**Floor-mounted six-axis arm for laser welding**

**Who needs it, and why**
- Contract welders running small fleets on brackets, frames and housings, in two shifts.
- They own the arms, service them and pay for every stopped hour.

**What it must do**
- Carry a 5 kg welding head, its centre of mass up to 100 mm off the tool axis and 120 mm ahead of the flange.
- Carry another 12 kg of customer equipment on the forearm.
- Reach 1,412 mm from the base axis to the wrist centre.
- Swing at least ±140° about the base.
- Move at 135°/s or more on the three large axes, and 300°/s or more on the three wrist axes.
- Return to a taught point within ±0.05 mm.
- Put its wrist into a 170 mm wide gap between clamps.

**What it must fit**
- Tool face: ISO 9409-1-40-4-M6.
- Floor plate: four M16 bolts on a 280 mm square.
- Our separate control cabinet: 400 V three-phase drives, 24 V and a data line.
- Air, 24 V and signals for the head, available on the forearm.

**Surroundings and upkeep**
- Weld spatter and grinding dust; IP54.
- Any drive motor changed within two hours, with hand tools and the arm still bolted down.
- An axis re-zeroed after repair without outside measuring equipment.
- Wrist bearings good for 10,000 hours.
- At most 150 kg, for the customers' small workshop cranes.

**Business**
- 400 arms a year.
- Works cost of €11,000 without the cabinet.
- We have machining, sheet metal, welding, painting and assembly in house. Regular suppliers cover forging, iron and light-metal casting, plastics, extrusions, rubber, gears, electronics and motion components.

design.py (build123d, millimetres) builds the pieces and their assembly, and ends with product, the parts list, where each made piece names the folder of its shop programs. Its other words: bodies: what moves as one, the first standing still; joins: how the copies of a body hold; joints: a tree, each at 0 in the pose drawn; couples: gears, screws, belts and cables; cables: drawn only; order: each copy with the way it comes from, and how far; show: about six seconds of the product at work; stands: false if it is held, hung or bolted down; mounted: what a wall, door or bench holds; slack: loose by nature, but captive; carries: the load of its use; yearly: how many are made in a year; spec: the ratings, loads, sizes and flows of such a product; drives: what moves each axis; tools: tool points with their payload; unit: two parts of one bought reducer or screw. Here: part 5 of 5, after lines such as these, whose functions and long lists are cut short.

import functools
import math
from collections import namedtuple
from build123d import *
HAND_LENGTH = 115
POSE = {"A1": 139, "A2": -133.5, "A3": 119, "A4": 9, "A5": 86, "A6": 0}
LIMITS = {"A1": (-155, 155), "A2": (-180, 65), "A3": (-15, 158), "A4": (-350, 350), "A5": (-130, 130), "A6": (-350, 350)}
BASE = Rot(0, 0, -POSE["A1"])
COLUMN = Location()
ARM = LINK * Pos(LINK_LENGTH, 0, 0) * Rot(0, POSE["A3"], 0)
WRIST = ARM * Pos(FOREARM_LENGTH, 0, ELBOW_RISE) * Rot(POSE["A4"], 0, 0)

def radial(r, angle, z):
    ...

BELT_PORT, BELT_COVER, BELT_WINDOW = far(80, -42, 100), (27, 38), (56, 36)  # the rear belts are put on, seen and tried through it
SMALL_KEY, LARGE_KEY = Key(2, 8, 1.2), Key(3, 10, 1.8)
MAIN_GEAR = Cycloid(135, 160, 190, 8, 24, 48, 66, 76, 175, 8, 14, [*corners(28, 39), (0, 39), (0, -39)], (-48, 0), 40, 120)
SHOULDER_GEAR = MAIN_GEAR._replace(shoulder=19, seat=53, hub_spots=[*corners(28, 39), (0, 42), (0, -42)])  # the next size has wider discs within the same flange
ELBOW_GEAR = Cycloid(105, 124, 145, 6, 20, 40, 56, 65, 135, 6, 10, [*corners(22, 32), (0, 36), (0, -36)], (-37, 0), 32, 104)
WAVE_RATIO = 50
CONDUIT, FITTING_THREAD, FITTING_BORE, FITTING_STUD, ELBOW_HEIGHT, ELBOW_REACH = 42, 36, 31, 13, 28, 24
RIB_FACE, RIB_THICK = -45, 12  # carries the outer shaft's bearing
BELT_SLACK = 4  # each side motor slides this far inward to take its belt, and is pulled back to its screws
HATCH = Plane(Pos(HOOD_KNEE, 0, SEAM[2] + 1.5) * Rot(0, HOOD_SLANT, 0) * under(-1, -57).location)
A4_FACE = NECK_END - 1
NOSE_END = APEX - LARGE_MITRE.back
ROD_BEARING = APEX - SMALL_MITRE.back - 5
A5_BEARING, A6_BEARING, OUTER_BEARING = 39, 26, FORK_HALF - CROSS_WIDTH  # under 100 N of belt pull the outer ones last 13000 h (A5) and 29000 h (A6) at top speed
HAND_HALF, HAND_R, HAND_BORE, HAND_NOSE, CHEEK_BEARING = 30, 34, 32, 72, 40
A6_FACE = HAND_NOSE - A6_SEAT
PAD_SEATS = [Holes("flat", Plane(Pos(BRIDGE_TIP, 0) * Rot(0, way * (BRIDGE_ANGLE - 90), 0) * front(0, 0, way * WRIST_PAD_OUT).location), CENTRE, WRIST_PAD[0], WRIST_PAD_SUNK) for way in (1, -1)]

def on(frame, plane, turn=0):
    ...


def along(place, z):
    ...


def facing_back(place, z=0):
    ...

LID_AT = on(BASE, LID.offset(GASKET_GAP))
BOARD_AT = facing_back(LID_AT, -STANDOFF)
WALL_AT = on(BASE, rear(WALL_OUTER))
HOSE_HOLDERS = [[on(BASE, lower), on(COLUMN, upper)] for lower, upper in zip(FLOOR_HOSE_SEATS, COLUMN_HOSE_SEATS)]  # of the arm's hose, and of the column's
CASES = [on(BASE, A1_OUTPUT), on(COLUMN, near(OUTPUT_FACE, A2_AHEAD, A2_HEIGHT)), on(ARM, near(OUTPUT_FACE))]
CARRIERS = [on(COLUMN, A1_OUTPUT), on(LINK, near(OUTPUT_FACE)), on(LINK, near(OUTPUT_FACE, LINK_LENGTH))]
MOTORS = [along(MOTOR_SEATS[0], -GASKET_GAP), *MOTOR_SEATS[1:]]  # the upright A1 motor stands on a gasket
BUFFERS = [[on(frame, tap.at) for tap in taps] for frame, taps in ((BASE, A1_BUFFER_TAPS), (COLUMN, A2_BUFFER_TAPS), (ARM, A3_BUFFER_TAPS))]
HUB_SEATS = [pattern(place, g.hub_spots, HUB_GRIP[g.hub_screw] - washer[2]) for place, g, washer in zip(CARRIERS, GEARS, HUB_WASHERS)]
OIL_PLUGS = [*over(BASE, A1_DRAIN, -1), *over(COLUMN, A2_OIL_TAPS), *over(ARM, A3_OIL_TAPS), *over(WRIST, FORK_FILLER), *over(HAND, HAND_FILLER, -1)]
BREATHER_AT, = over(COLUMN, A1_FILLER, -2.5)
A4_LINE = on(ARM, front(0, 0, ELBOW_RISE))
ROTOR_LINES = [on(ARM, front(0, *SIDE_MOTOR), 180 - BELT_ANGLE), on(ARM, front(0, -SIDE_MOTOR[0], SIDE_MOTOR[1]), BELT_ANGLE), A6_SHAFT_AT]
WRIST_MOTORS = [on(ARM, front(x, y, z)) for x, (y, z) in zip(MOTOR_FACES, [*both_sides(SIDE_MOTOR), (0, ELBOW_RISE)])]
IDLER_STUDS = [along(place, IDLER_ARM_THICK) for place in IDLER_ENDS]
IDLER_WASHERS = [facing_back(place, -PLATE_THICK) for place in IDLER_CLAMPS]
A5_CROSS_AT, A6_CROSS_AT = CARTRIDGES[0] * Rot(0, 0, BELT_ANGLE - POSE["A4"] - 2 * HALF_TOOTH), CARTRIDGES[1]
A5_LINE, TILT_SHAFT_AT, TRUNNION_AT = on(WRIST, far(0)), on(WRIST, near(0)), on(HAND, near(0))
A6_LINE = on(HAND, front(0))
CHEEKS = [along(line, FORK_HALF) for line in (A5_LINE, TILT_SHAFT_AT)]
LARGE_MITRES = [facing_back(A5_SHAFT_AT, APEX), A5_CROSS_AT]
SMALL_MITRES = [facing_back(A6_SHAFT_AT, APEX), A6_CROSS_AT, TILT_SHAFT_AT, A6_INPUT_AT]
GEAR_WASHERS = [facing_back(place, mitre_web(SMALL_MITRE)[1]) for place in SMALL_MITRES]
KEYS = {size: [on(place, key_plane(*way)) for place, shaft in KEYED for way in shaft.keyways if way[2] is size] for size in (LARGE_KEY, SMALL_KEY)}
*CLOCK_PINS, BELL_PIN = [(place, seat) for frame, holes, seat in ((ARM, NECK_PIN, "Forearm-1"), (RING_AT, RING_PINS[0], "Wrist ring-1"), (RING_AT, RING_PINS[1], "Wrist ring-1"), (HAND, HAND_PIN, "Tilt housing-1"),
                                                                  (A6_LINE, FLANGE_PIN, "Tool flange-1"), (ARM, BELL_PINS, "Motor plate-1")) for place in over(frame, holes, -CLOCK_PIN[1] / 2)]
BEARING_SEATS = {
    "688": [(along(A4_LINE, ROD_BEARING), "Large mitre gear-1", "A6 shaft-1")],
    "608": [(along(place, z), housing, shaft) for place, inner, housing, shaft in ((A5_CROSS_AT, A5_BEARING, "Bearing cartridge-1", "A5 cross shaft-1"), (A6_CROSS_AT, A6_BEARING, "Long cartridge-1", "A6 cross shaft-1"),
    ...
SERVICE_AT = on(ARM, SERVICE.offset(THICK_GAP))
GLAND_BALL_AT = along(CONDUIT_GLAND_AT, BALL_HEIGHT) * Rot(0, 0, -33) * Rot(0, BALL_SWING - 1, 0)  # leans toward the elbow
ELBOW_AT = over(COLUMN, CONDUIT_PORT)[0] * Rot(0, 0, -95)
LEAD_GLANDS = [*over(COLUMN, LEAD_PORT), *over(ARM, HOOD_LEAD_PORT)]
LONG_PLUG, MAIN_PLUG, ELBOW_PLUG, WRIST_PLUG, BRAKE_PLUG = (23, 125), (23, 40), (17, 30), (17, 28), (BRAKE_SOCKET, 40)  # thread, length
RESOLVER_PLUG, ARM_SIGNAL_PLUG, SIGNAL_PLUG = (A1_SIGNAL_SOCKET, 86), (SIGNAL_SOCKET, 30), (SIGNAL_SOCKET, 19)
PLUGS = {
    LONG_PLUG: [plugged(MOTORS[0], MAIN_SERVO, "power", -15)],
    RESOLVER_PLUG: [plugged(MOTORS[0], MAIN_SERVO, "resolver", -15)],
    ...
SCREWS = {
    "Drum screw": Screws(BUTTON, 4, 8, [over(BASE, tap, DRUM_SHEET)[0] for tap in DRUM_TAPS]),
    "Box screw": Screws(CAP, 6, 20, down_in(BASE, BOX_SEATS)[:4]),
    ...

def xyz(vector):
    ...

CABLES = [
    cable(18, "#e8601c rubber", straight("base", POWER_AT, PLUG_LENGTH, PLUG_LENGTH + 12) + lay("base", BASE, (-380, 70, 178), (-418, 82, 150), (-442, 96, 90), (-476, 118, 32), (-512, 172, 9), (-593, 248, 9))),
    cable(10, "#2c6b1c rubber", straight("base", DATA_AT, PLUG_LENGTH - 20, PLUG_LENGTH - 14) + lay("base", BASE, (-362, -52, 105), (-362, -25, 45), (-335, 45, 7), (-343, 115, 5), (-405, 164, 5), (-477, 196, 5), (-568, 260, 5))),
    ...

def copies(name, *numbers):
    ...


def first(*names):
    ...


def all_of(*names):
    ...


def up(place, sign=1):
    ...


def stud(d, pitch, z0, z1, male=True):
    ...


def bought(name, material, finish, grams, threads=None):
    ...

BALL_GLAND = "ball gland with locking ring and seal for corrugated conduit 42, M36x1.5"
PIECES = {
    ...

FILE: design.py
    "Conduit gland": bought(BALL_GLAND, "PA6", "black plastic", 23, [stud(FITTING_THREAD, 1.5, 0, -FITTING_STUD)]), "Gland ball": bought(BALL_GLAND, "PA6", "black plastic", 14),
    **{name: {"bought": f"{row.standard} M{row.d}x{row.length}", "finish": row.finish} for name, row in SCREWS.items()},
}

MAIN_AXES, BUFFER_NAMES = ["Main", "Shoulder", "Elbow"], ["Base buffer", "Shoulder buffer", "Elbow buffer"]


def housing(size, k=1):
    return [f"{size} motor {part}-{k}" for part in ("stator", "brake", "resolver")]


def case_side(axis):
    size = MAIN_AXES[axis - 1]
    return [*first(f"{size} reducer case", f"{size} reducer bearings", f"{size} case O-ring"), *copies(f"A{axis} case screw")]


def hub_washers(axis):
    return copies(f"A{axis} hub washer", *range(1, len(HUB_SEATS[axis - 1]) + 1))


def carrier_side(axis):
    size = MAIN_AXES[axis - 1]
    return [*first(f"{size} reducer carrier", f"{size} reducer discs", f"{size} carrier O-ring"), f"Hub pin-{axis}", *hub_washers(axis), *copies(f"A{axis} hub screw")]


def motor_washers(k):
    return copies("Motor washer", *range(4 * k - 3, 4 * k + 1))


def pair(name, k):
    return copies(name, 2 * k - 1, 2 * k)


def wrist_pulley(k):
    return [f"{name}-{k}" for name in ("Wrist pulley", "Pulley cap", "Pulley screw")]


def small_mitre(k):
    return [f"{name}-{k}" for name in ("Small mitre gear", "Small shim", "Gear washer", "Gear screw")]


BODIES = {
    "base": ["Base frame-1"],
    "column": [*first("Column", "Rim seal", "Side bracket", "Cap bracket", "Conduit elbow", "Lead gland", "A1 power plug", "A1 resolver plug", "Main motor plug", "Arm resolver plug"), *pair("Brake plug", 1),
               *first("Breather", "Motor gasket"), "Arm hose holder-2", "Column hose holder-2", *copies("Holder screw", 5, 6, 7, 8), *carrier_side(1), *case_side(2),
               *housing("Main"), *housing("Shoulder"), *pair("Grommet", 1), *pair("Input seal", 1), *copies("Oil plug", 2, 3), *pair("Shoulder buffer", 1), *pair("Buffer screw", 2),
               *all_of("A1 motor screw", "A2 motor screw", "Bracket screw")],
    "link arm": [*first("Link arm", "Conduit plate", "Conduit sleeve"), *copies("Conduit strap", 1, 2, 3), *copies("Strap screw"), *carrier_side(2), *carrier_side(3)],
    "forearm": [*first("Forearm", "Belt gasket", "Belt cover", "Motor plate", "Motor bell", "Hood gasket", "Hood", "Hatch gasket", "Hatch", "Service gasket", "Service plate", "Conduit gland", "Tool socket", "Dust cap"),
                *first("Wrist neck", "A4 reducer case", "A4 seal"), "Air fitting-2", "Lead gland-2", "Input seal-3", *case_side(3), *housing("Elbow"), *copies("Clock pin", 1, 6), "Bell pin-1",
                *[copy for k in (1, 2, 3) for copy in (*housing("Wrist", k), *motor_washers(k), f"Wrist motor plug-{k}", f"Wrist resolver plug-{k}")],
                "Elbow motor plug-1", "Arm resolver plug-2", *pair("Plate pin", 1), *pair("Rear belt", 1), *copies("Hood post", 1, 2, 3, 4), *copies("Oil plug", 4, 5), *pair("Elbow buffer", 1), *pair("Buffer screw", 3),
                *first("A4 idler stud", "A5 idler stud", "A4 idler screw", "A5 idler screw"), *[copy for name in ("Idler pin", "Idler arm", "Idler washer", "Idler clamp screw") for copy in pair(name, 1)],
                *all_of("A3 motor screw", "A4 motor screw", "A5 motor screw", "A6 motor screw", "A4 case screw", "Plate screw", "Post screw", "Hood screw", "Drain screw", "Hatch screw", "Service screw")],
    "wrist": [*first("Wrist fork", "Wrist ring", "A4 reducer output", "A5 reducer case", "A5 seal", "Bearing cartridge", "Long cartridge"), *copies("Clock pin", 2, 3), "Oil plug-6",
              *[copy for name in ("Wrist pad", "Wrist belt", "Eccentric", "Eccentric screw", "Cover gasket", "Wrist cover") for copy in pair(name, 1)],
              *all_of("Ring screw", "Fork screw", "A5 case screw", "Cartridge screw", "Cover screw")],
    "hand": [*first("Tilt housing", "Trunnion", "A5 reducer output", "A6 reducer case"), "Clock pin-4", "Oil plug-7", *all_of("Tilt screw", "Trunnion screw", "A6 case screw")],
    "flange": [*first("Tool flange", "A6 reducer output"), "Clock pin-5", *copies("Flange screw")],
    **{f"A{axis} rotor": [f"{size} motor rotor-1", f"A{axis} input gear-1", f"Sealing ring-{axis}", f"Input gear screw-{axis}"] for axis, size in enumerate(MAIN_AXES, 1)},
    "A4 rotor": ["Wrist motor rotor-1", "Motor pulley-1", "Set screw-1"],
    "A4 shaft": [*first("A4 shaft", "A4 pulley", "Circlip", "Large key", "Shaft hub", "Input adapter", "Tube bush", "A4 wave generator"), *all_of("Adapter screw", "Shaft hub screw")],
    "A5 rotor": ["Wrist motor rotor-2", "Motor pulley-2", "Set screw-2"],
    "A5 shaft": [*first("A5 shaft", "A5 pulley", "Large mitre gear", "Large shim"), "Set screw-4", *copies("Large key", 2, 3), *pair("Rod bush", 1)],
    "A5 cross shaft": ["A5 cross shaft-1", "Large mitre gear-2", "Large shim-2", "Set screw-5", "Large key-4", "Small key-1", "Spacer ring-1", *wrist_pulley(1)],
    "A5 input": ["A5 wave generator-1", *wrist_pulley(2)],
    "A6 rotor": ["Wrist motor rotor-3", "Set screw-3", *first("Coupling", "A6 shaft", "Rod circlip"), *small_mitre(1), *copies("Small key", 2, 3)],
    "A6 cross shaft": ["A6 cross shaft-1", "Bearing spacer-1", *small_mitre(2), *copies("Small key", 4, 5), *wrist_pulley(3)],
    "A6 tilt shaft": ["A6 cross shaft-2", "Bearing spacer-2", *small_mitre(3), *copies("Small key", 6, 7), *wrist_pulley(4)],
    "A6 input": ["A6 input shaft-1", *small_mitre(4), *copies("Small key", 8, 9), "A6 wave generator-1"],
    "A5 idler": ["Bearing 6902 outer-1"],
    "A6 idler": ["Bearing 6902 outer-2"],
    "A4 rear idler": ["Bearing 6902 outer-3"],
    "A5 rear idler": ["Bearing 6902 outer-4"],
    "gland ball": ["Gland ball-1"],
}
BEARING_FITS = [(f"Bearing {size} {ring}-{k}", seat) for size, rows in BEARING_SEATS.items() for k, row in enumerate(rows, 1) for ring, seat in zip(("outer", "inner"), row[1:]) if seat]
PRESS_FITS = [*[fit for fit in BEARING_FITS if not fit[0].startswith(("Bearing 688 inner", "Bearing 608 inner"))], ("Shaft hub-1", "A4 shaft-1"), ("A4 seal-1", "Wrist neck-1"), ("A5 seal-1", "Wrist fork-1"),
              ("Harness grommet-1", "Base frame-1"), *zip(copies("Input seal", 1, 2, 3), first("Column", "Column", "Forearm")), *zip(pair("Plate pin", 1), first("Forearm", "Forearm")),
              *zip(copies("Hub pin", 1, 2, 3), first("Column", "Link arm", "Link arm")), *[(f"Clock pin-{k}", seat) for k, (_, seat) in enumerate(CLOCK_PINS, 1)],
              ("Bell pin-1", BELL_PIN[1]), *[(pin, "Motor plate-1") for pin in pair("Idler pin", 1)], ("Tube bush-1", "A4 shaft-1"), *zip(pair("Rod bush", 1), first("A5 shaft", "A5 shaft"))]
SNAPS = [("Circlip-1", "A4 shaft-1"), ("Rod circlip-1", "A6 shaft-1"), ("Grommet-1", "Side bracket-1"), ("Grommet-2", "Cap bracket-1")]
GLUED = [("Rim seal-1", "Column-1"), ("Wrist pad-1", "Wrist fork-1"), ("Wrist pad-2", "Wrist fork-1")]


def hinge(name, parent, place, moves=None):
    limits = {"range": [end - POSE[name] for end in LIMITS[name]]} if name in LIMITS else {}
    return {"name": name, "type": "hinge", "on": parent, "moves": moves or name, "at": xyz(place.position), "axis": up(place)} | limits


def put(names, place=None, travel=40):
    """One step: the pieces come in along the place's z, or from the other side if the travel is negative."""
    return {"put": [names] if isinstance(names, str) else names} | ({} if place is None else {"from": up(place, math.copysign(1, travel)), "travel": abs(travel)})


def screw_in(name, *numbers):
    row = SCREWS[name]
    return put(copies(name, *numbers), row.places[numbers[0] - 1 if numbers else 0], row.length + 20)


def group(name, steps, place, travel):
    return [{"group": name, "steps": steps}, put(f"@{name}", place, travel)]


def bearing(size, k, travel):
    return put([f"Bearing {size} outer-{k}", f"Bearing {size} inner-{k}"], BEARING_SEATS[size][k - 1][0], travel)


def key_in(size, k):
    return put(f"{size} key-{k}", KEYS[LARGE_KEY if size == "Large" else SMALL_KEY][k - 1], 5)


def wave_unit(axis):
    return first(f"{axis} reducer case", f"{axis} reducer output", f"{axis} wave generator")


def clock_pin(k):
    return put(f"Clock pin-{k}", CLOCK_PINS[k - 1][0], 30)


def oil_plug(k):
    return put(f"Oil plug-{k}", OIL_PLUGS[k - 1], 20)


def fit_holders(k):
    return [put([f"Arm hose holder-{k}", f"Column hose holder-{k}"], HOSE_HOLDERS[0][k - 1]), screw_in("Holder screw", *range(4 * k - 3, 4 * k + 1))]


def fit_reducer(axis):
    place, case, carrier = CASES[axis - 1], case_side(axis), carrier_side(axis)
    buffers = [step for k, seat in enumerate(BUFFERS[axis - 1], 1) for step in (put(f"{BUFFER_NAMES[axis - 1]}-{k}", seat, 20), screw_in("Buffer screw", 2 * axis - 2 + k))]
    return [*buffers, *group(f"A{axis} reducer", [put(case[:2] + carrier[:2]), put(case[2], place, -40), put(carrier[2], place)], place, 100), screw_in(f"A{axis} case screw")]


def bolt_hub(axis):
    washers = hub_washers(axis)
    return [*[put(some, CARRIERS[axis - 1]) for some in (washers[:4], washers[4:])], screw_in(f"A{axis} hub screw")]


def fit_motor(axis, *extras):
    size, place = MAIN_AXES[axis - 1], MOTORS[axis - 1]
    steps = [put([*housing(size), f"{size} motor rotor-1"]), put(f"A{axis} input gear-1", place), put(f"Sealing ring-{axis}", place, 90), screw_in("Input gear screw", axis), *extras]
    return [put(f"Input seal-{axis}", place, -40), *group(f"A{axis} motor", steps, place, -260), screw_in(f"A{axis} motor screw")]


def fit_rear_idler(k):
    """The arm stays swung out until its motor is screwed down. A force gauge then pushes the clamp screw's head inward with 60 N, and the screw is tightened to 3 N m."""
    name, place = f"A{k + 3} idler", IDLER_STUDS[k - 1]
    roller = group(f"{name} roller", [put(f"{name} stud-1"), bearing("6902", k + 2, 20)], place, 20)
    return [*group(f"{name} arm", [put(f"Idler arm-{k}"), *roller, screw_in(f"{name} screw")], place, 20), put(f"Idler washer-{k}", IDLER_WASHERS[k - 1], 20), screw_in("Idler clamp screw", k)]


def fit_wrist_motor(k, hub):
    """A side motor comes in at the inner end of its slot; a finger through the belt window lays the belt on, and the motor is pulled out to its screws."""
    steps = [put([*housing("Wrist", k), f"Wrist motor rotor-{k}"]), put(hub, A4_LINE), screw_in("Set screw", k)]
    slack = [xyz(Plane(ROTOR_LINES[k - 1]).x_dir * BELT_SLACK)] if "pulley" in hub else []
    return [{"group": f"A{k + 3} motor", "steps": steps}, {"put": [f"@A{k + 3} motor"], "path": [*slack, up(A4_LINE, -70)]}, put(motor_washers(k), A4_LINE, -100), screw_in(f"A{k + 3} motor screw")]


def close_cheek(k):
    """A thin spanner turns the eccentric until the belt's straight run sounds 230 Hz, and holds it while its screw is tightened."""
    place = CHEEKS[k - 1]
    return [put(pair("Wrist pulley", k), place), put(f"Wrist belt-{k}", place), put(pair("Pulley cap", k), place), screw_in("Pulley screw", 2 * k - 1, 2 * k),
            *group(f"idler {k}", [put(f"Eccentric-{k}"), bearing("6902", k, 20)], place, 30), screw_in("Eccentric screw", k),
            put(f"Cover gasket-{k}", place), put(f"Wrist cover-{k}", place), screw_in("Cover screw", *range(6 * k - 5, 6 * k + 1))]


def fit_mitre(size, k):
    if size == "Large":
        return [put(f"Large mitre gear-{k}", LARGE_MITRES[k - 1], -40), screw_in("Set screw", k + 3)]
    return [put(f"Small mitre gear-{k}", SMALL_MITRES[k - 1], -30), put(f"Gear washer-{k}", GEAR_WASHERS[k - 1], 10), screw_in("Gear screw", k)]


def shim(size, k):
    return put(f"{size} shim-{k}", (LARGE_MITRES if size == "Large" else SMALL_MITRES)[k - 1], -30)


def cross_shaft_set(k, carrier, shaft, spacer, size, gear, gear_key, pulley_key, place, *pressed_on):
    return [put(carrier), *pressed_on, bearing("608", 2 * k - 1, -30), put(shaft, place, -60), put(spacer, place, 40), bearing("608", 2 * k, 30),
            shim(size, gear), key_in(size, gear_key), *fit_mitre(size, gear), key_in("Small", pulley_key)]


def plug_in(name, size):
    return [put(f"{name}-{k}", place, 15) for k, place in enumerate(PLUGS[size], 1)]

# The leads come with their motor plugs on. Their other ends, loose crimp contacts, ferrules and the board's small plugs, are threaded down through hood, conduit, glands, hoses and grommet.
# The hose holders are shut through the drum's opening; in the box the leads are clipped to the screen rail, and their cores pushed into the blocks and the lid's sockets.
# The hood hangs on the conduit, drawn back behind the wrist motors, while their plugs are mated; their leads are long enough for that.
# The 6810 is pressed onto the trunnion on the bench; a sleeve that passes the trunnion's flange then presses its outer ring into the fork.
ORDER = [
    put("Base frame-1"), oil_plug(1), *fit_holders(1), put("Drum-1", BASE, 240), *[screw_in("Drum screw", k) for k in (1, 2, 3, 4)], *fit_reducer(1),
    *group("column", [put("Column-1"), put(first("Rim seal", "Hub pin"), COLUMN, -40), *fit_holders(2)], COLUMN, 60), *bolt_hub(1), put("Motor gasket-1", COLUMN, 170),
    *fit_motor(1, put("Side bracket-1", SCREWS["Bracket screw"].places[0]), screw_in("Bracket screw", 1, 2), put("Cap bracket-1", COLUMN), screw_in("Bracket screw", 3, 4), put(pair("Grommet", 1), COLUMN, 8)),
    *fit_reducer(2), put("Breather-1", BREATHER_AT, 20), oil_plug(2), oil_plug(3), *fit_motor(2), put("Link arm-1", CASES[1], 60), put("Hub pin-2", CASES[1], 70), *bolt_hub(2),
    *group("forearm", [put("Forearm-1"), *fit_reducer(3), oil_plug(4), oil_plug(5), *fit_motor(3), clock_pin(1)], CASES[2], -60), put("Hub pin-3", CASES[2], 70), *bolt_hub(3),
    {"group": "A4 tube", "steps": [put("A4 shaft-1"), put("Tube bush-1", A4_LINE, 50), put("Shaft hub-1", A4_LINE)]},
    *group("A4 drive", [put(wave_unit("A4")), put("Input adapter-1", A4_LINE, -40), screw_in("Adapter screw"), put("Wrist neck-1", A4_LINE, -100),
                        put("@A4 tube", A4_LINE, -40), screw_in("Shaft hub screw")], A4_LINE, 520),
    screw_in("A4 case screw"), put("A4 seal-1", A4_LINE), *group("wrist ring", [put("Wrist ring-1"), clock_pin(2), clock_pin(3)], A4_LINE, 40), screw_in("Ring screw"), bearing("6802", 1, 20),
    bearing("6805", 1, -60), key_in("Large", 1), put("A4 pulley-1", A4_LINE, -60), put("Circlip-1", A4_LINE, -40), put("Rear belt-1", A4_LINE, -60),
    *group("A5 tube", [put("A5 shaft-1"), put("Rod bush-1", A4_LINE, -120), put("Rod bush-2", A4_LINE, 120)], A4_LINE, -620),
    shim("Large", 1), key_in("Large", 2), key_in("Large", 3), *fit_mitre("Large", 1), put("A5 pulley-1", A4_LINE, -40), put("Rear belt-2", A4_LINE, -40),
    *group("A6 rod", [put("A6 shaft-1"), put("Rod circlip-1", A4_LINE, 30)], A4_LINE, 640), bearing("688", 1, 30), shim("Small", 1),
    key_in("Small", 2), {"put": ["Small key-3"], "path": [up(KEYS[SMALL_KEY][2], 2), up(A4_LINE, 30)]}, *fit_mitre("Small", 1), put(pair("Plate pin", 1), A4_LINE, -20),
    *group("motor plate", [put("Motor plate-1"), bearing("6802", 2, 20), clock_pin(6), put("Bell pin-1", BELL_PIN[0], 30), put(pair("Idler pin", 1), A4_LINE, 20),
                           put(copies("Hood post", 1, 2, 3, 4), A4_LINE, -20), screw_in("Post screw"), *fit_rear_idler(1), *fit_rear_idler(2)], A4_LINE, -60), screw_in("Plate screw"),
    *fit_wrist_motor(2, "Motor pulley-2"), *fit_wrist_motor(1, "Motor pulley-1"), put("Motor bell-1", A4_LINE, -40), *fit_wrist_motor(3, "Coupling-1"),
    put("Belt gasket-1", on(ARM, BELT_PORT), 20), put("Belt cover-1", on(ARM, BELT_PORT), 20), screw_in("Hatch screw", 5, 6, 7, 8),
    put("Wrist fork-1", A4_LINE, 70), screw_in("Fork screw"), *[put(f"Wrist pad-{k}", on(WRIST, seat.at), 50) for k, seat in enumerate(PAD_SEATS, 1)],
    put("A5 seal-1", TRUNNION_AT), put("Tilt housing-1", A6_LINE, 110), clock_pin(4), put(wave_unit("A5"), A5_LINE), screw_in("A5 case screw"), screw_in("Tilt screw"),
    *group("trunnion", cross_shaft_set(3, "Trunnion-1", "A6 cross shaft-2", "Bearing spacer-2", "Small", 3, 6, 7, TRUNNION_AT, bearing("6810", 1, -30)), TRUNNION_AT, 60), screw_in("Trunnion screw"),
    *group("A6 input", [put("A6 input shaft-1"), bearing("6001", 1, -30), bearing("6001", 2, 30), shim("Small", 4), key_in("Small", 8), key_in("Small", 9), *fit_mitre("Small", 4)], A6_LINE, 80),
    put(wave_unit("A6"), A6_LINE), screw_in("A6 case screw"), *group("flange", [put("Tool flange-1"), clock_pin(5)], A6_LINE, 40), screw_in("Flange screw"),
    *group("A5 cartridge", cross_shaft_set(1, "Bearing cartridge-1", "A5 cross shaft-1", "Spacer ring-1", "Large", 2, 4, 1, A5_CROSS_AT), A5_CROSS_AT, 60), screw_in("Cartridge screw", 1, 2, 3, 4),
    *group("A6 cartridge", cross_shaft_set(2, "Long cartridge-1", "A6 cross shaft-1", "Bearing spacer-1", "Small", 2, 4, 5, A6_CROSS_AT), A6_CROSS_AT, 60), screw_in("Cartridge screw", 5, 6, 7, 8),
    *close_cheek(1), *close_cheek(2), oil_plug(6), oil_plug(7),
    put("Lead gland-1", COLUMN, 30), put("Conduit elbow-1", ELBOW_AT, 20),
    {"group": "hood", "steps": [put("Hood-1"), put("Service gasket-1", SERVICE_AT), put("Service plate-1", SERVICE_AT), screw_in("Service screw"), screw_in("Drain screw"),
                                put(["Conduit gland-1", "Gland ball-1", "Tool socket-1", "Air fitting-2"], SERVICE_AT), put("Dust cap-1", SERVICE_AT), put("Lead gland-2", LEAD_GLANDS[1])]},
    put("Hood gasket-1", A4_LINE, -190), *plug_in("Wrist motor plug", WRIST_PLUG), *plug_in("Wrist resolver plug", SIGNAL_PLUG), put("@hood", A4_LINE, -190), screw_in("Hood screw"),
    put("Hatch gasket-1", on(ARM, HATCH), 20), put("Hatch-1", on(ARM, HATCH), 20), screw_in("Hatch screw", 1, 2, 3, 4),
    put("Conduit plate-1", CASES[1]), put("Conduit sleeve-1", CASES[1], 80), put(copies("Conduit strap", 1, 2, 3), CASES[1], 60), screw_in("Strap screw"),
    *plug_in("A1 power plug", LONG_PLUG), *plug_in("A1 resolver plug", RESOLVER_PLUG), *plug_in("Main motor plug", MAIN_PLUG), *plug_in("Elbow motor plug", ELBOW_PLUG),
    *plug_in("Brake plug", BRAKE_PLUG), *plug_in("Arm resolver plug", ARM_SIGNAL_PLUG),
    put("Harness grommet-1", WALL_AT), put("Box gasket-1", WALL_AT), put("Connector box-1", WALL_AT), screw_in("Box screw"),
    put(pair("Earth terminal", 1), WALL_AT, 110), put(pair("Lock washer", 1), WALL_AT, 110), screw_in("Earth screw", 1, 2),
    put("Screen rail-1", WALL_AT, 110), screw_in("Rail screw"), put(copies("Distribution block", 1, 2, 3), WALL_AT, 40), screw_in("Block screw"), put("Lid gasket-1", LID_AT),
    *group("lid", [put("Box lid-1"), put(first("Power socket", "Data socket", "Air fitting"), LID_AT), put("Earth terminal-3", BOARD_AT), put("Lock washer-3", BOARD_AT), screw_in("Earth screw", 3),
                   put(copies("Standoff", 1, 2, 3, 4), BOARD_AT), put("Resolver board-1", BOARD_AT), screw_in("Board screw")], LID_AT, 60), screw_in("Lid screw"),
    put("Drum cover-1", on(BASE, radial(0, -78, 0)), 130), *[screw_in("Drum screw", k) for k in (5, 6, 7)], put(first("Power plug", "Data plug"), LID_AT),
]

product = {
    "name": "Six-axis laser welding arm, 5 kg, 1412 mm",
    "yearly": 400,
    "pieces": PIECES,
    "bodies": {body: members + [ring for ring, seat in BEARING_FITS if seat in members] for body, members in BODIES.items()},
    "joins": [[*fit, kind] for kind, fits in (("press", PRESS_FITS), ("snap", SNAPS), ("glue", GLUED)) for fit in fits],
    "joints": [
        hinge("A1", "base", CARRIERS[0], "column"), hinge("A2", "column", facing_back(CARRIERS[1]), "link arm"), hinge("A3", "link arm", facing_back(CARRIERS[2]), "forearm"),
        hinge("A4", "forearm", along(A4_LINE, A4_FACE), "wrist"), hinge("A5", "wrist", A5_LINE, "hand"), hinge("A6", "hand", along(A6_LINE, A6_FACE), "flange"),
        hinge("A1 rotor", "column", MOTORS[0]), hinge("A2 rotor", "column", MOTORS[1]), hinge("A3 rotor", "forearm", MOTORS[2]),
        hinge("A4 shaft", "forearm", along(A4_LINE, RIB_FACE)), hinge("A4 rotor", "forearm", WRIST_MOTORS[0]),
        hinge("A5 input", "wrist", CHEEKS[0]), hinge("A5 cross shaft", "wrist", along(A5_CROSS_AT, OUTER_BEARING)), hinge("A5 shaft", "wrist", along(A4_LINE, NOSE_END)), hinge("A5 rotor", "forearm", WRIST_MOTORS[1]),
        hinge("A6 input", "hand", along(A6_LINE, HAND_NOSE)), hinge("A6 tilt shaft", "hand", along(TILT_SHAFT_AT, OUTER_BEARING)), hinge("A6 cross shaft", "wrist", along(A6_CROSS_AT, OUTER_BEARING)),
        hinge("A6 rotor", "wrist", along(A4_LINE, ROD_BEARING)),
        hinge("A5 idler", "wrist", BEARING_SEATS["6902"][0][0]), hinge("A6 idler", "wrist", BEARING_SEATS["6902"][1][0]),
        hinge("A4 rear idler", "forearm", BEARING_SEATS["6902"][2][0]), hinge("A5 rear idler", "forearm", BEARING_SEATS["6902"][3][0]),
        hinge("gland ball", "forearm", GLAND_BALL_AT) | {"type": "ball", "slack": True},
    ],
    "couples": [
        {"follows": "A1 rotor", "drive": "A1", "ratio": -MAIN_GEAR.ratio, "between": ["A1 input gear-1", "Main reducer discs-1"], "unit": True},
        {"follows": "A2 rotor", "drive": "A2", "ratio": -SHOULDER_GEAR.ratio - 1, "between": ["A2 input gear-1", "Shoulder reducer discs-1"], "unit": True},
        {"follows": "A3 rotor", "drive": "A3", "ratio": ELBOW_GEAR.ratio + 1, "between": ["A3 input gear-1", "Elbow reducer discs-1"], "unit": True},
        *[{"follows": shaft, "drive": axis, "ratio": -WAVE_RATIO, "between": first(f"{axis} wave generator", f"{axis} reducer output"), "unit": True}
          for axis, shaft in (("A4", "A4 shaft"), ("A5", "A5 input"), ("A6", "A6 input"))],
        {"follows": "A4 rotor", "drive": "A4 shaft", "between": ["Motor pulley-1", "A4 pulley-1"], "belt": "Rear belt-1"},
        {"follows": "A5 cross shaft", "drive": "A5 input", "between": ["Wrist pulley-1", "Wrist pulley-2"], "belt": "Wrist belt-1"},
        {"follows": "A5 shaft", "drive": "A5 cross shaft", "ratio": 1, "between": pair("Large mitre gear", 1)},
        {"follows": "A5 rotor", "drive": "A5 shaft", "between": ["Motor pulley-2", "A5 pulley-1"], "belt": "Rear belt-2"},
        {"follows": "A6 tilt shaft", "drive": "A6 input", "ratio": -1, "between": pair("Small mitre gear", 2)},
        {"follows": "A6 cross shaft", "drive": "A6 tilt shaft", "between": ["Wrist pulley-3", "Wrist pulley-4"], "belt": "Wrist belt-2"},
        {"follows": "A6 rotor", "drive": "A6 cross shaft", "ratio": 1, "between": pair("Small mitre gear", 1)},
    ],
    # Stretched out, with 5 kg in the hand and 12 kg on the rear, middle or front pad, A2 bears about 420, 445 or 470 N m: 81% of its rating at most.
    # The A5 motor also turns 28 / 18 times with A4, and the A6 motor once with A4 and once with A5. The controller adds these turns; each couple gives only its axis's own share
    "drives": [{"joint": f"A{axis}", "by": [f"{size} motor stator-{k}", f"{size} motor rotor-{k}"], "rated": rated, "peak": peak, "speed": speed, "brake": True} | ({"with": "A4"} if axis > 4 else {})
               for axis, (size, k, rated, peak, speed) in enumerate([("Main", 1, 410, 1000, 154), ("Shoulder", 1, 580, 1500, 154), ("Elbow", 1, 165, 410, 228),
                                                                     ("Wrist", 1, 16, 34, 343), ("Wrist", 2, 17, 35, 384), ("Wrist", 3, 5.4, 18, 721)], 1)],
    "tools": [{"on": "Tool flange-1", "at": xyz(along(A6_LINE, HAND_LENGTH).position), "payload_kg": 5}],
    # Rails, all from the controller's cabinet, where the two-channel stop circuit cuts the drives and drops the brakes:
    #   400 V three-phase from six servo drives, by the orange cable and the power socket: A1 3.5 A (11 peak); A2 4.4 A (13 peak); A3 2 A (6 peak); A4 to A6 0.7 A (2.1 peak).
    #   24 V 3 A from the brake output, by the same cable, to two distribution blocks in the box, and on to the six brakes: A1 and A2 on a lead of their own, A3 to A6 on a pair in the motor's lead.
    #   The cable's earth core goes to the base frame's screw and on to the earth block, which takes the six motors' earth cores and the link to box and lid. The six screens end on the screen rail.
    #   18 phases, the brakes' pair and earth take 21 of the power socket's 23 poles.
    #   24 V 0.3 A by the green cable and the data socket to the resolver board, which makes 12 V, 5 V and 3.3 V, excites and reads the six resolvers and winding sensors, and answers over RS-422.
    #   24 V 2 A and four signal pairs from the data socket to the tool socket; 6 bar from the lid's air fitting to the one on the service plate.
    # The drives guard the motors by current and winding temperature; the board has a 0.5 A fuse. Column and forearm are earthed by their motors' earth cores.
    "cables": CABLES,
    "order": ORDER,
    "show": [
        {"move": {"A1": -60, "A2": 45, "A3": -25, "A5": -25}, "seconds": 1.3},
        {"move": {"A1": -45, "A2": 75, "A3": -30, "A4": -35, "A5": -40, "A6": 60}, "seconds": 1},
        {"move": {"A1": 10, "A2": 78, "A3": -36, "A4": 25, "A5": -40, "A6": -60}, "seconds": 2, "steady": True},
        {"move": {"A1": 10, "A2": 40, "A3": -60, "A4": 80, "A5": -140, "A6": 180}, "seconds": 1.2},
        {"move": dict.fromkeys(POSE, 0), "seconds": 1.3},
    ],
    "carries": [{"on": ["Tool flange-1"], "newtons": 49}, {"on": ["Forearm-1"], "newtons": 118}],
    "stands": False,
    "mounted": ["Base frame-1"],
    "spec": {"grams": 127000, "volts": 400, "ip": 54, "mates": [["Tool flange-1", "PCD 40"]]},
}
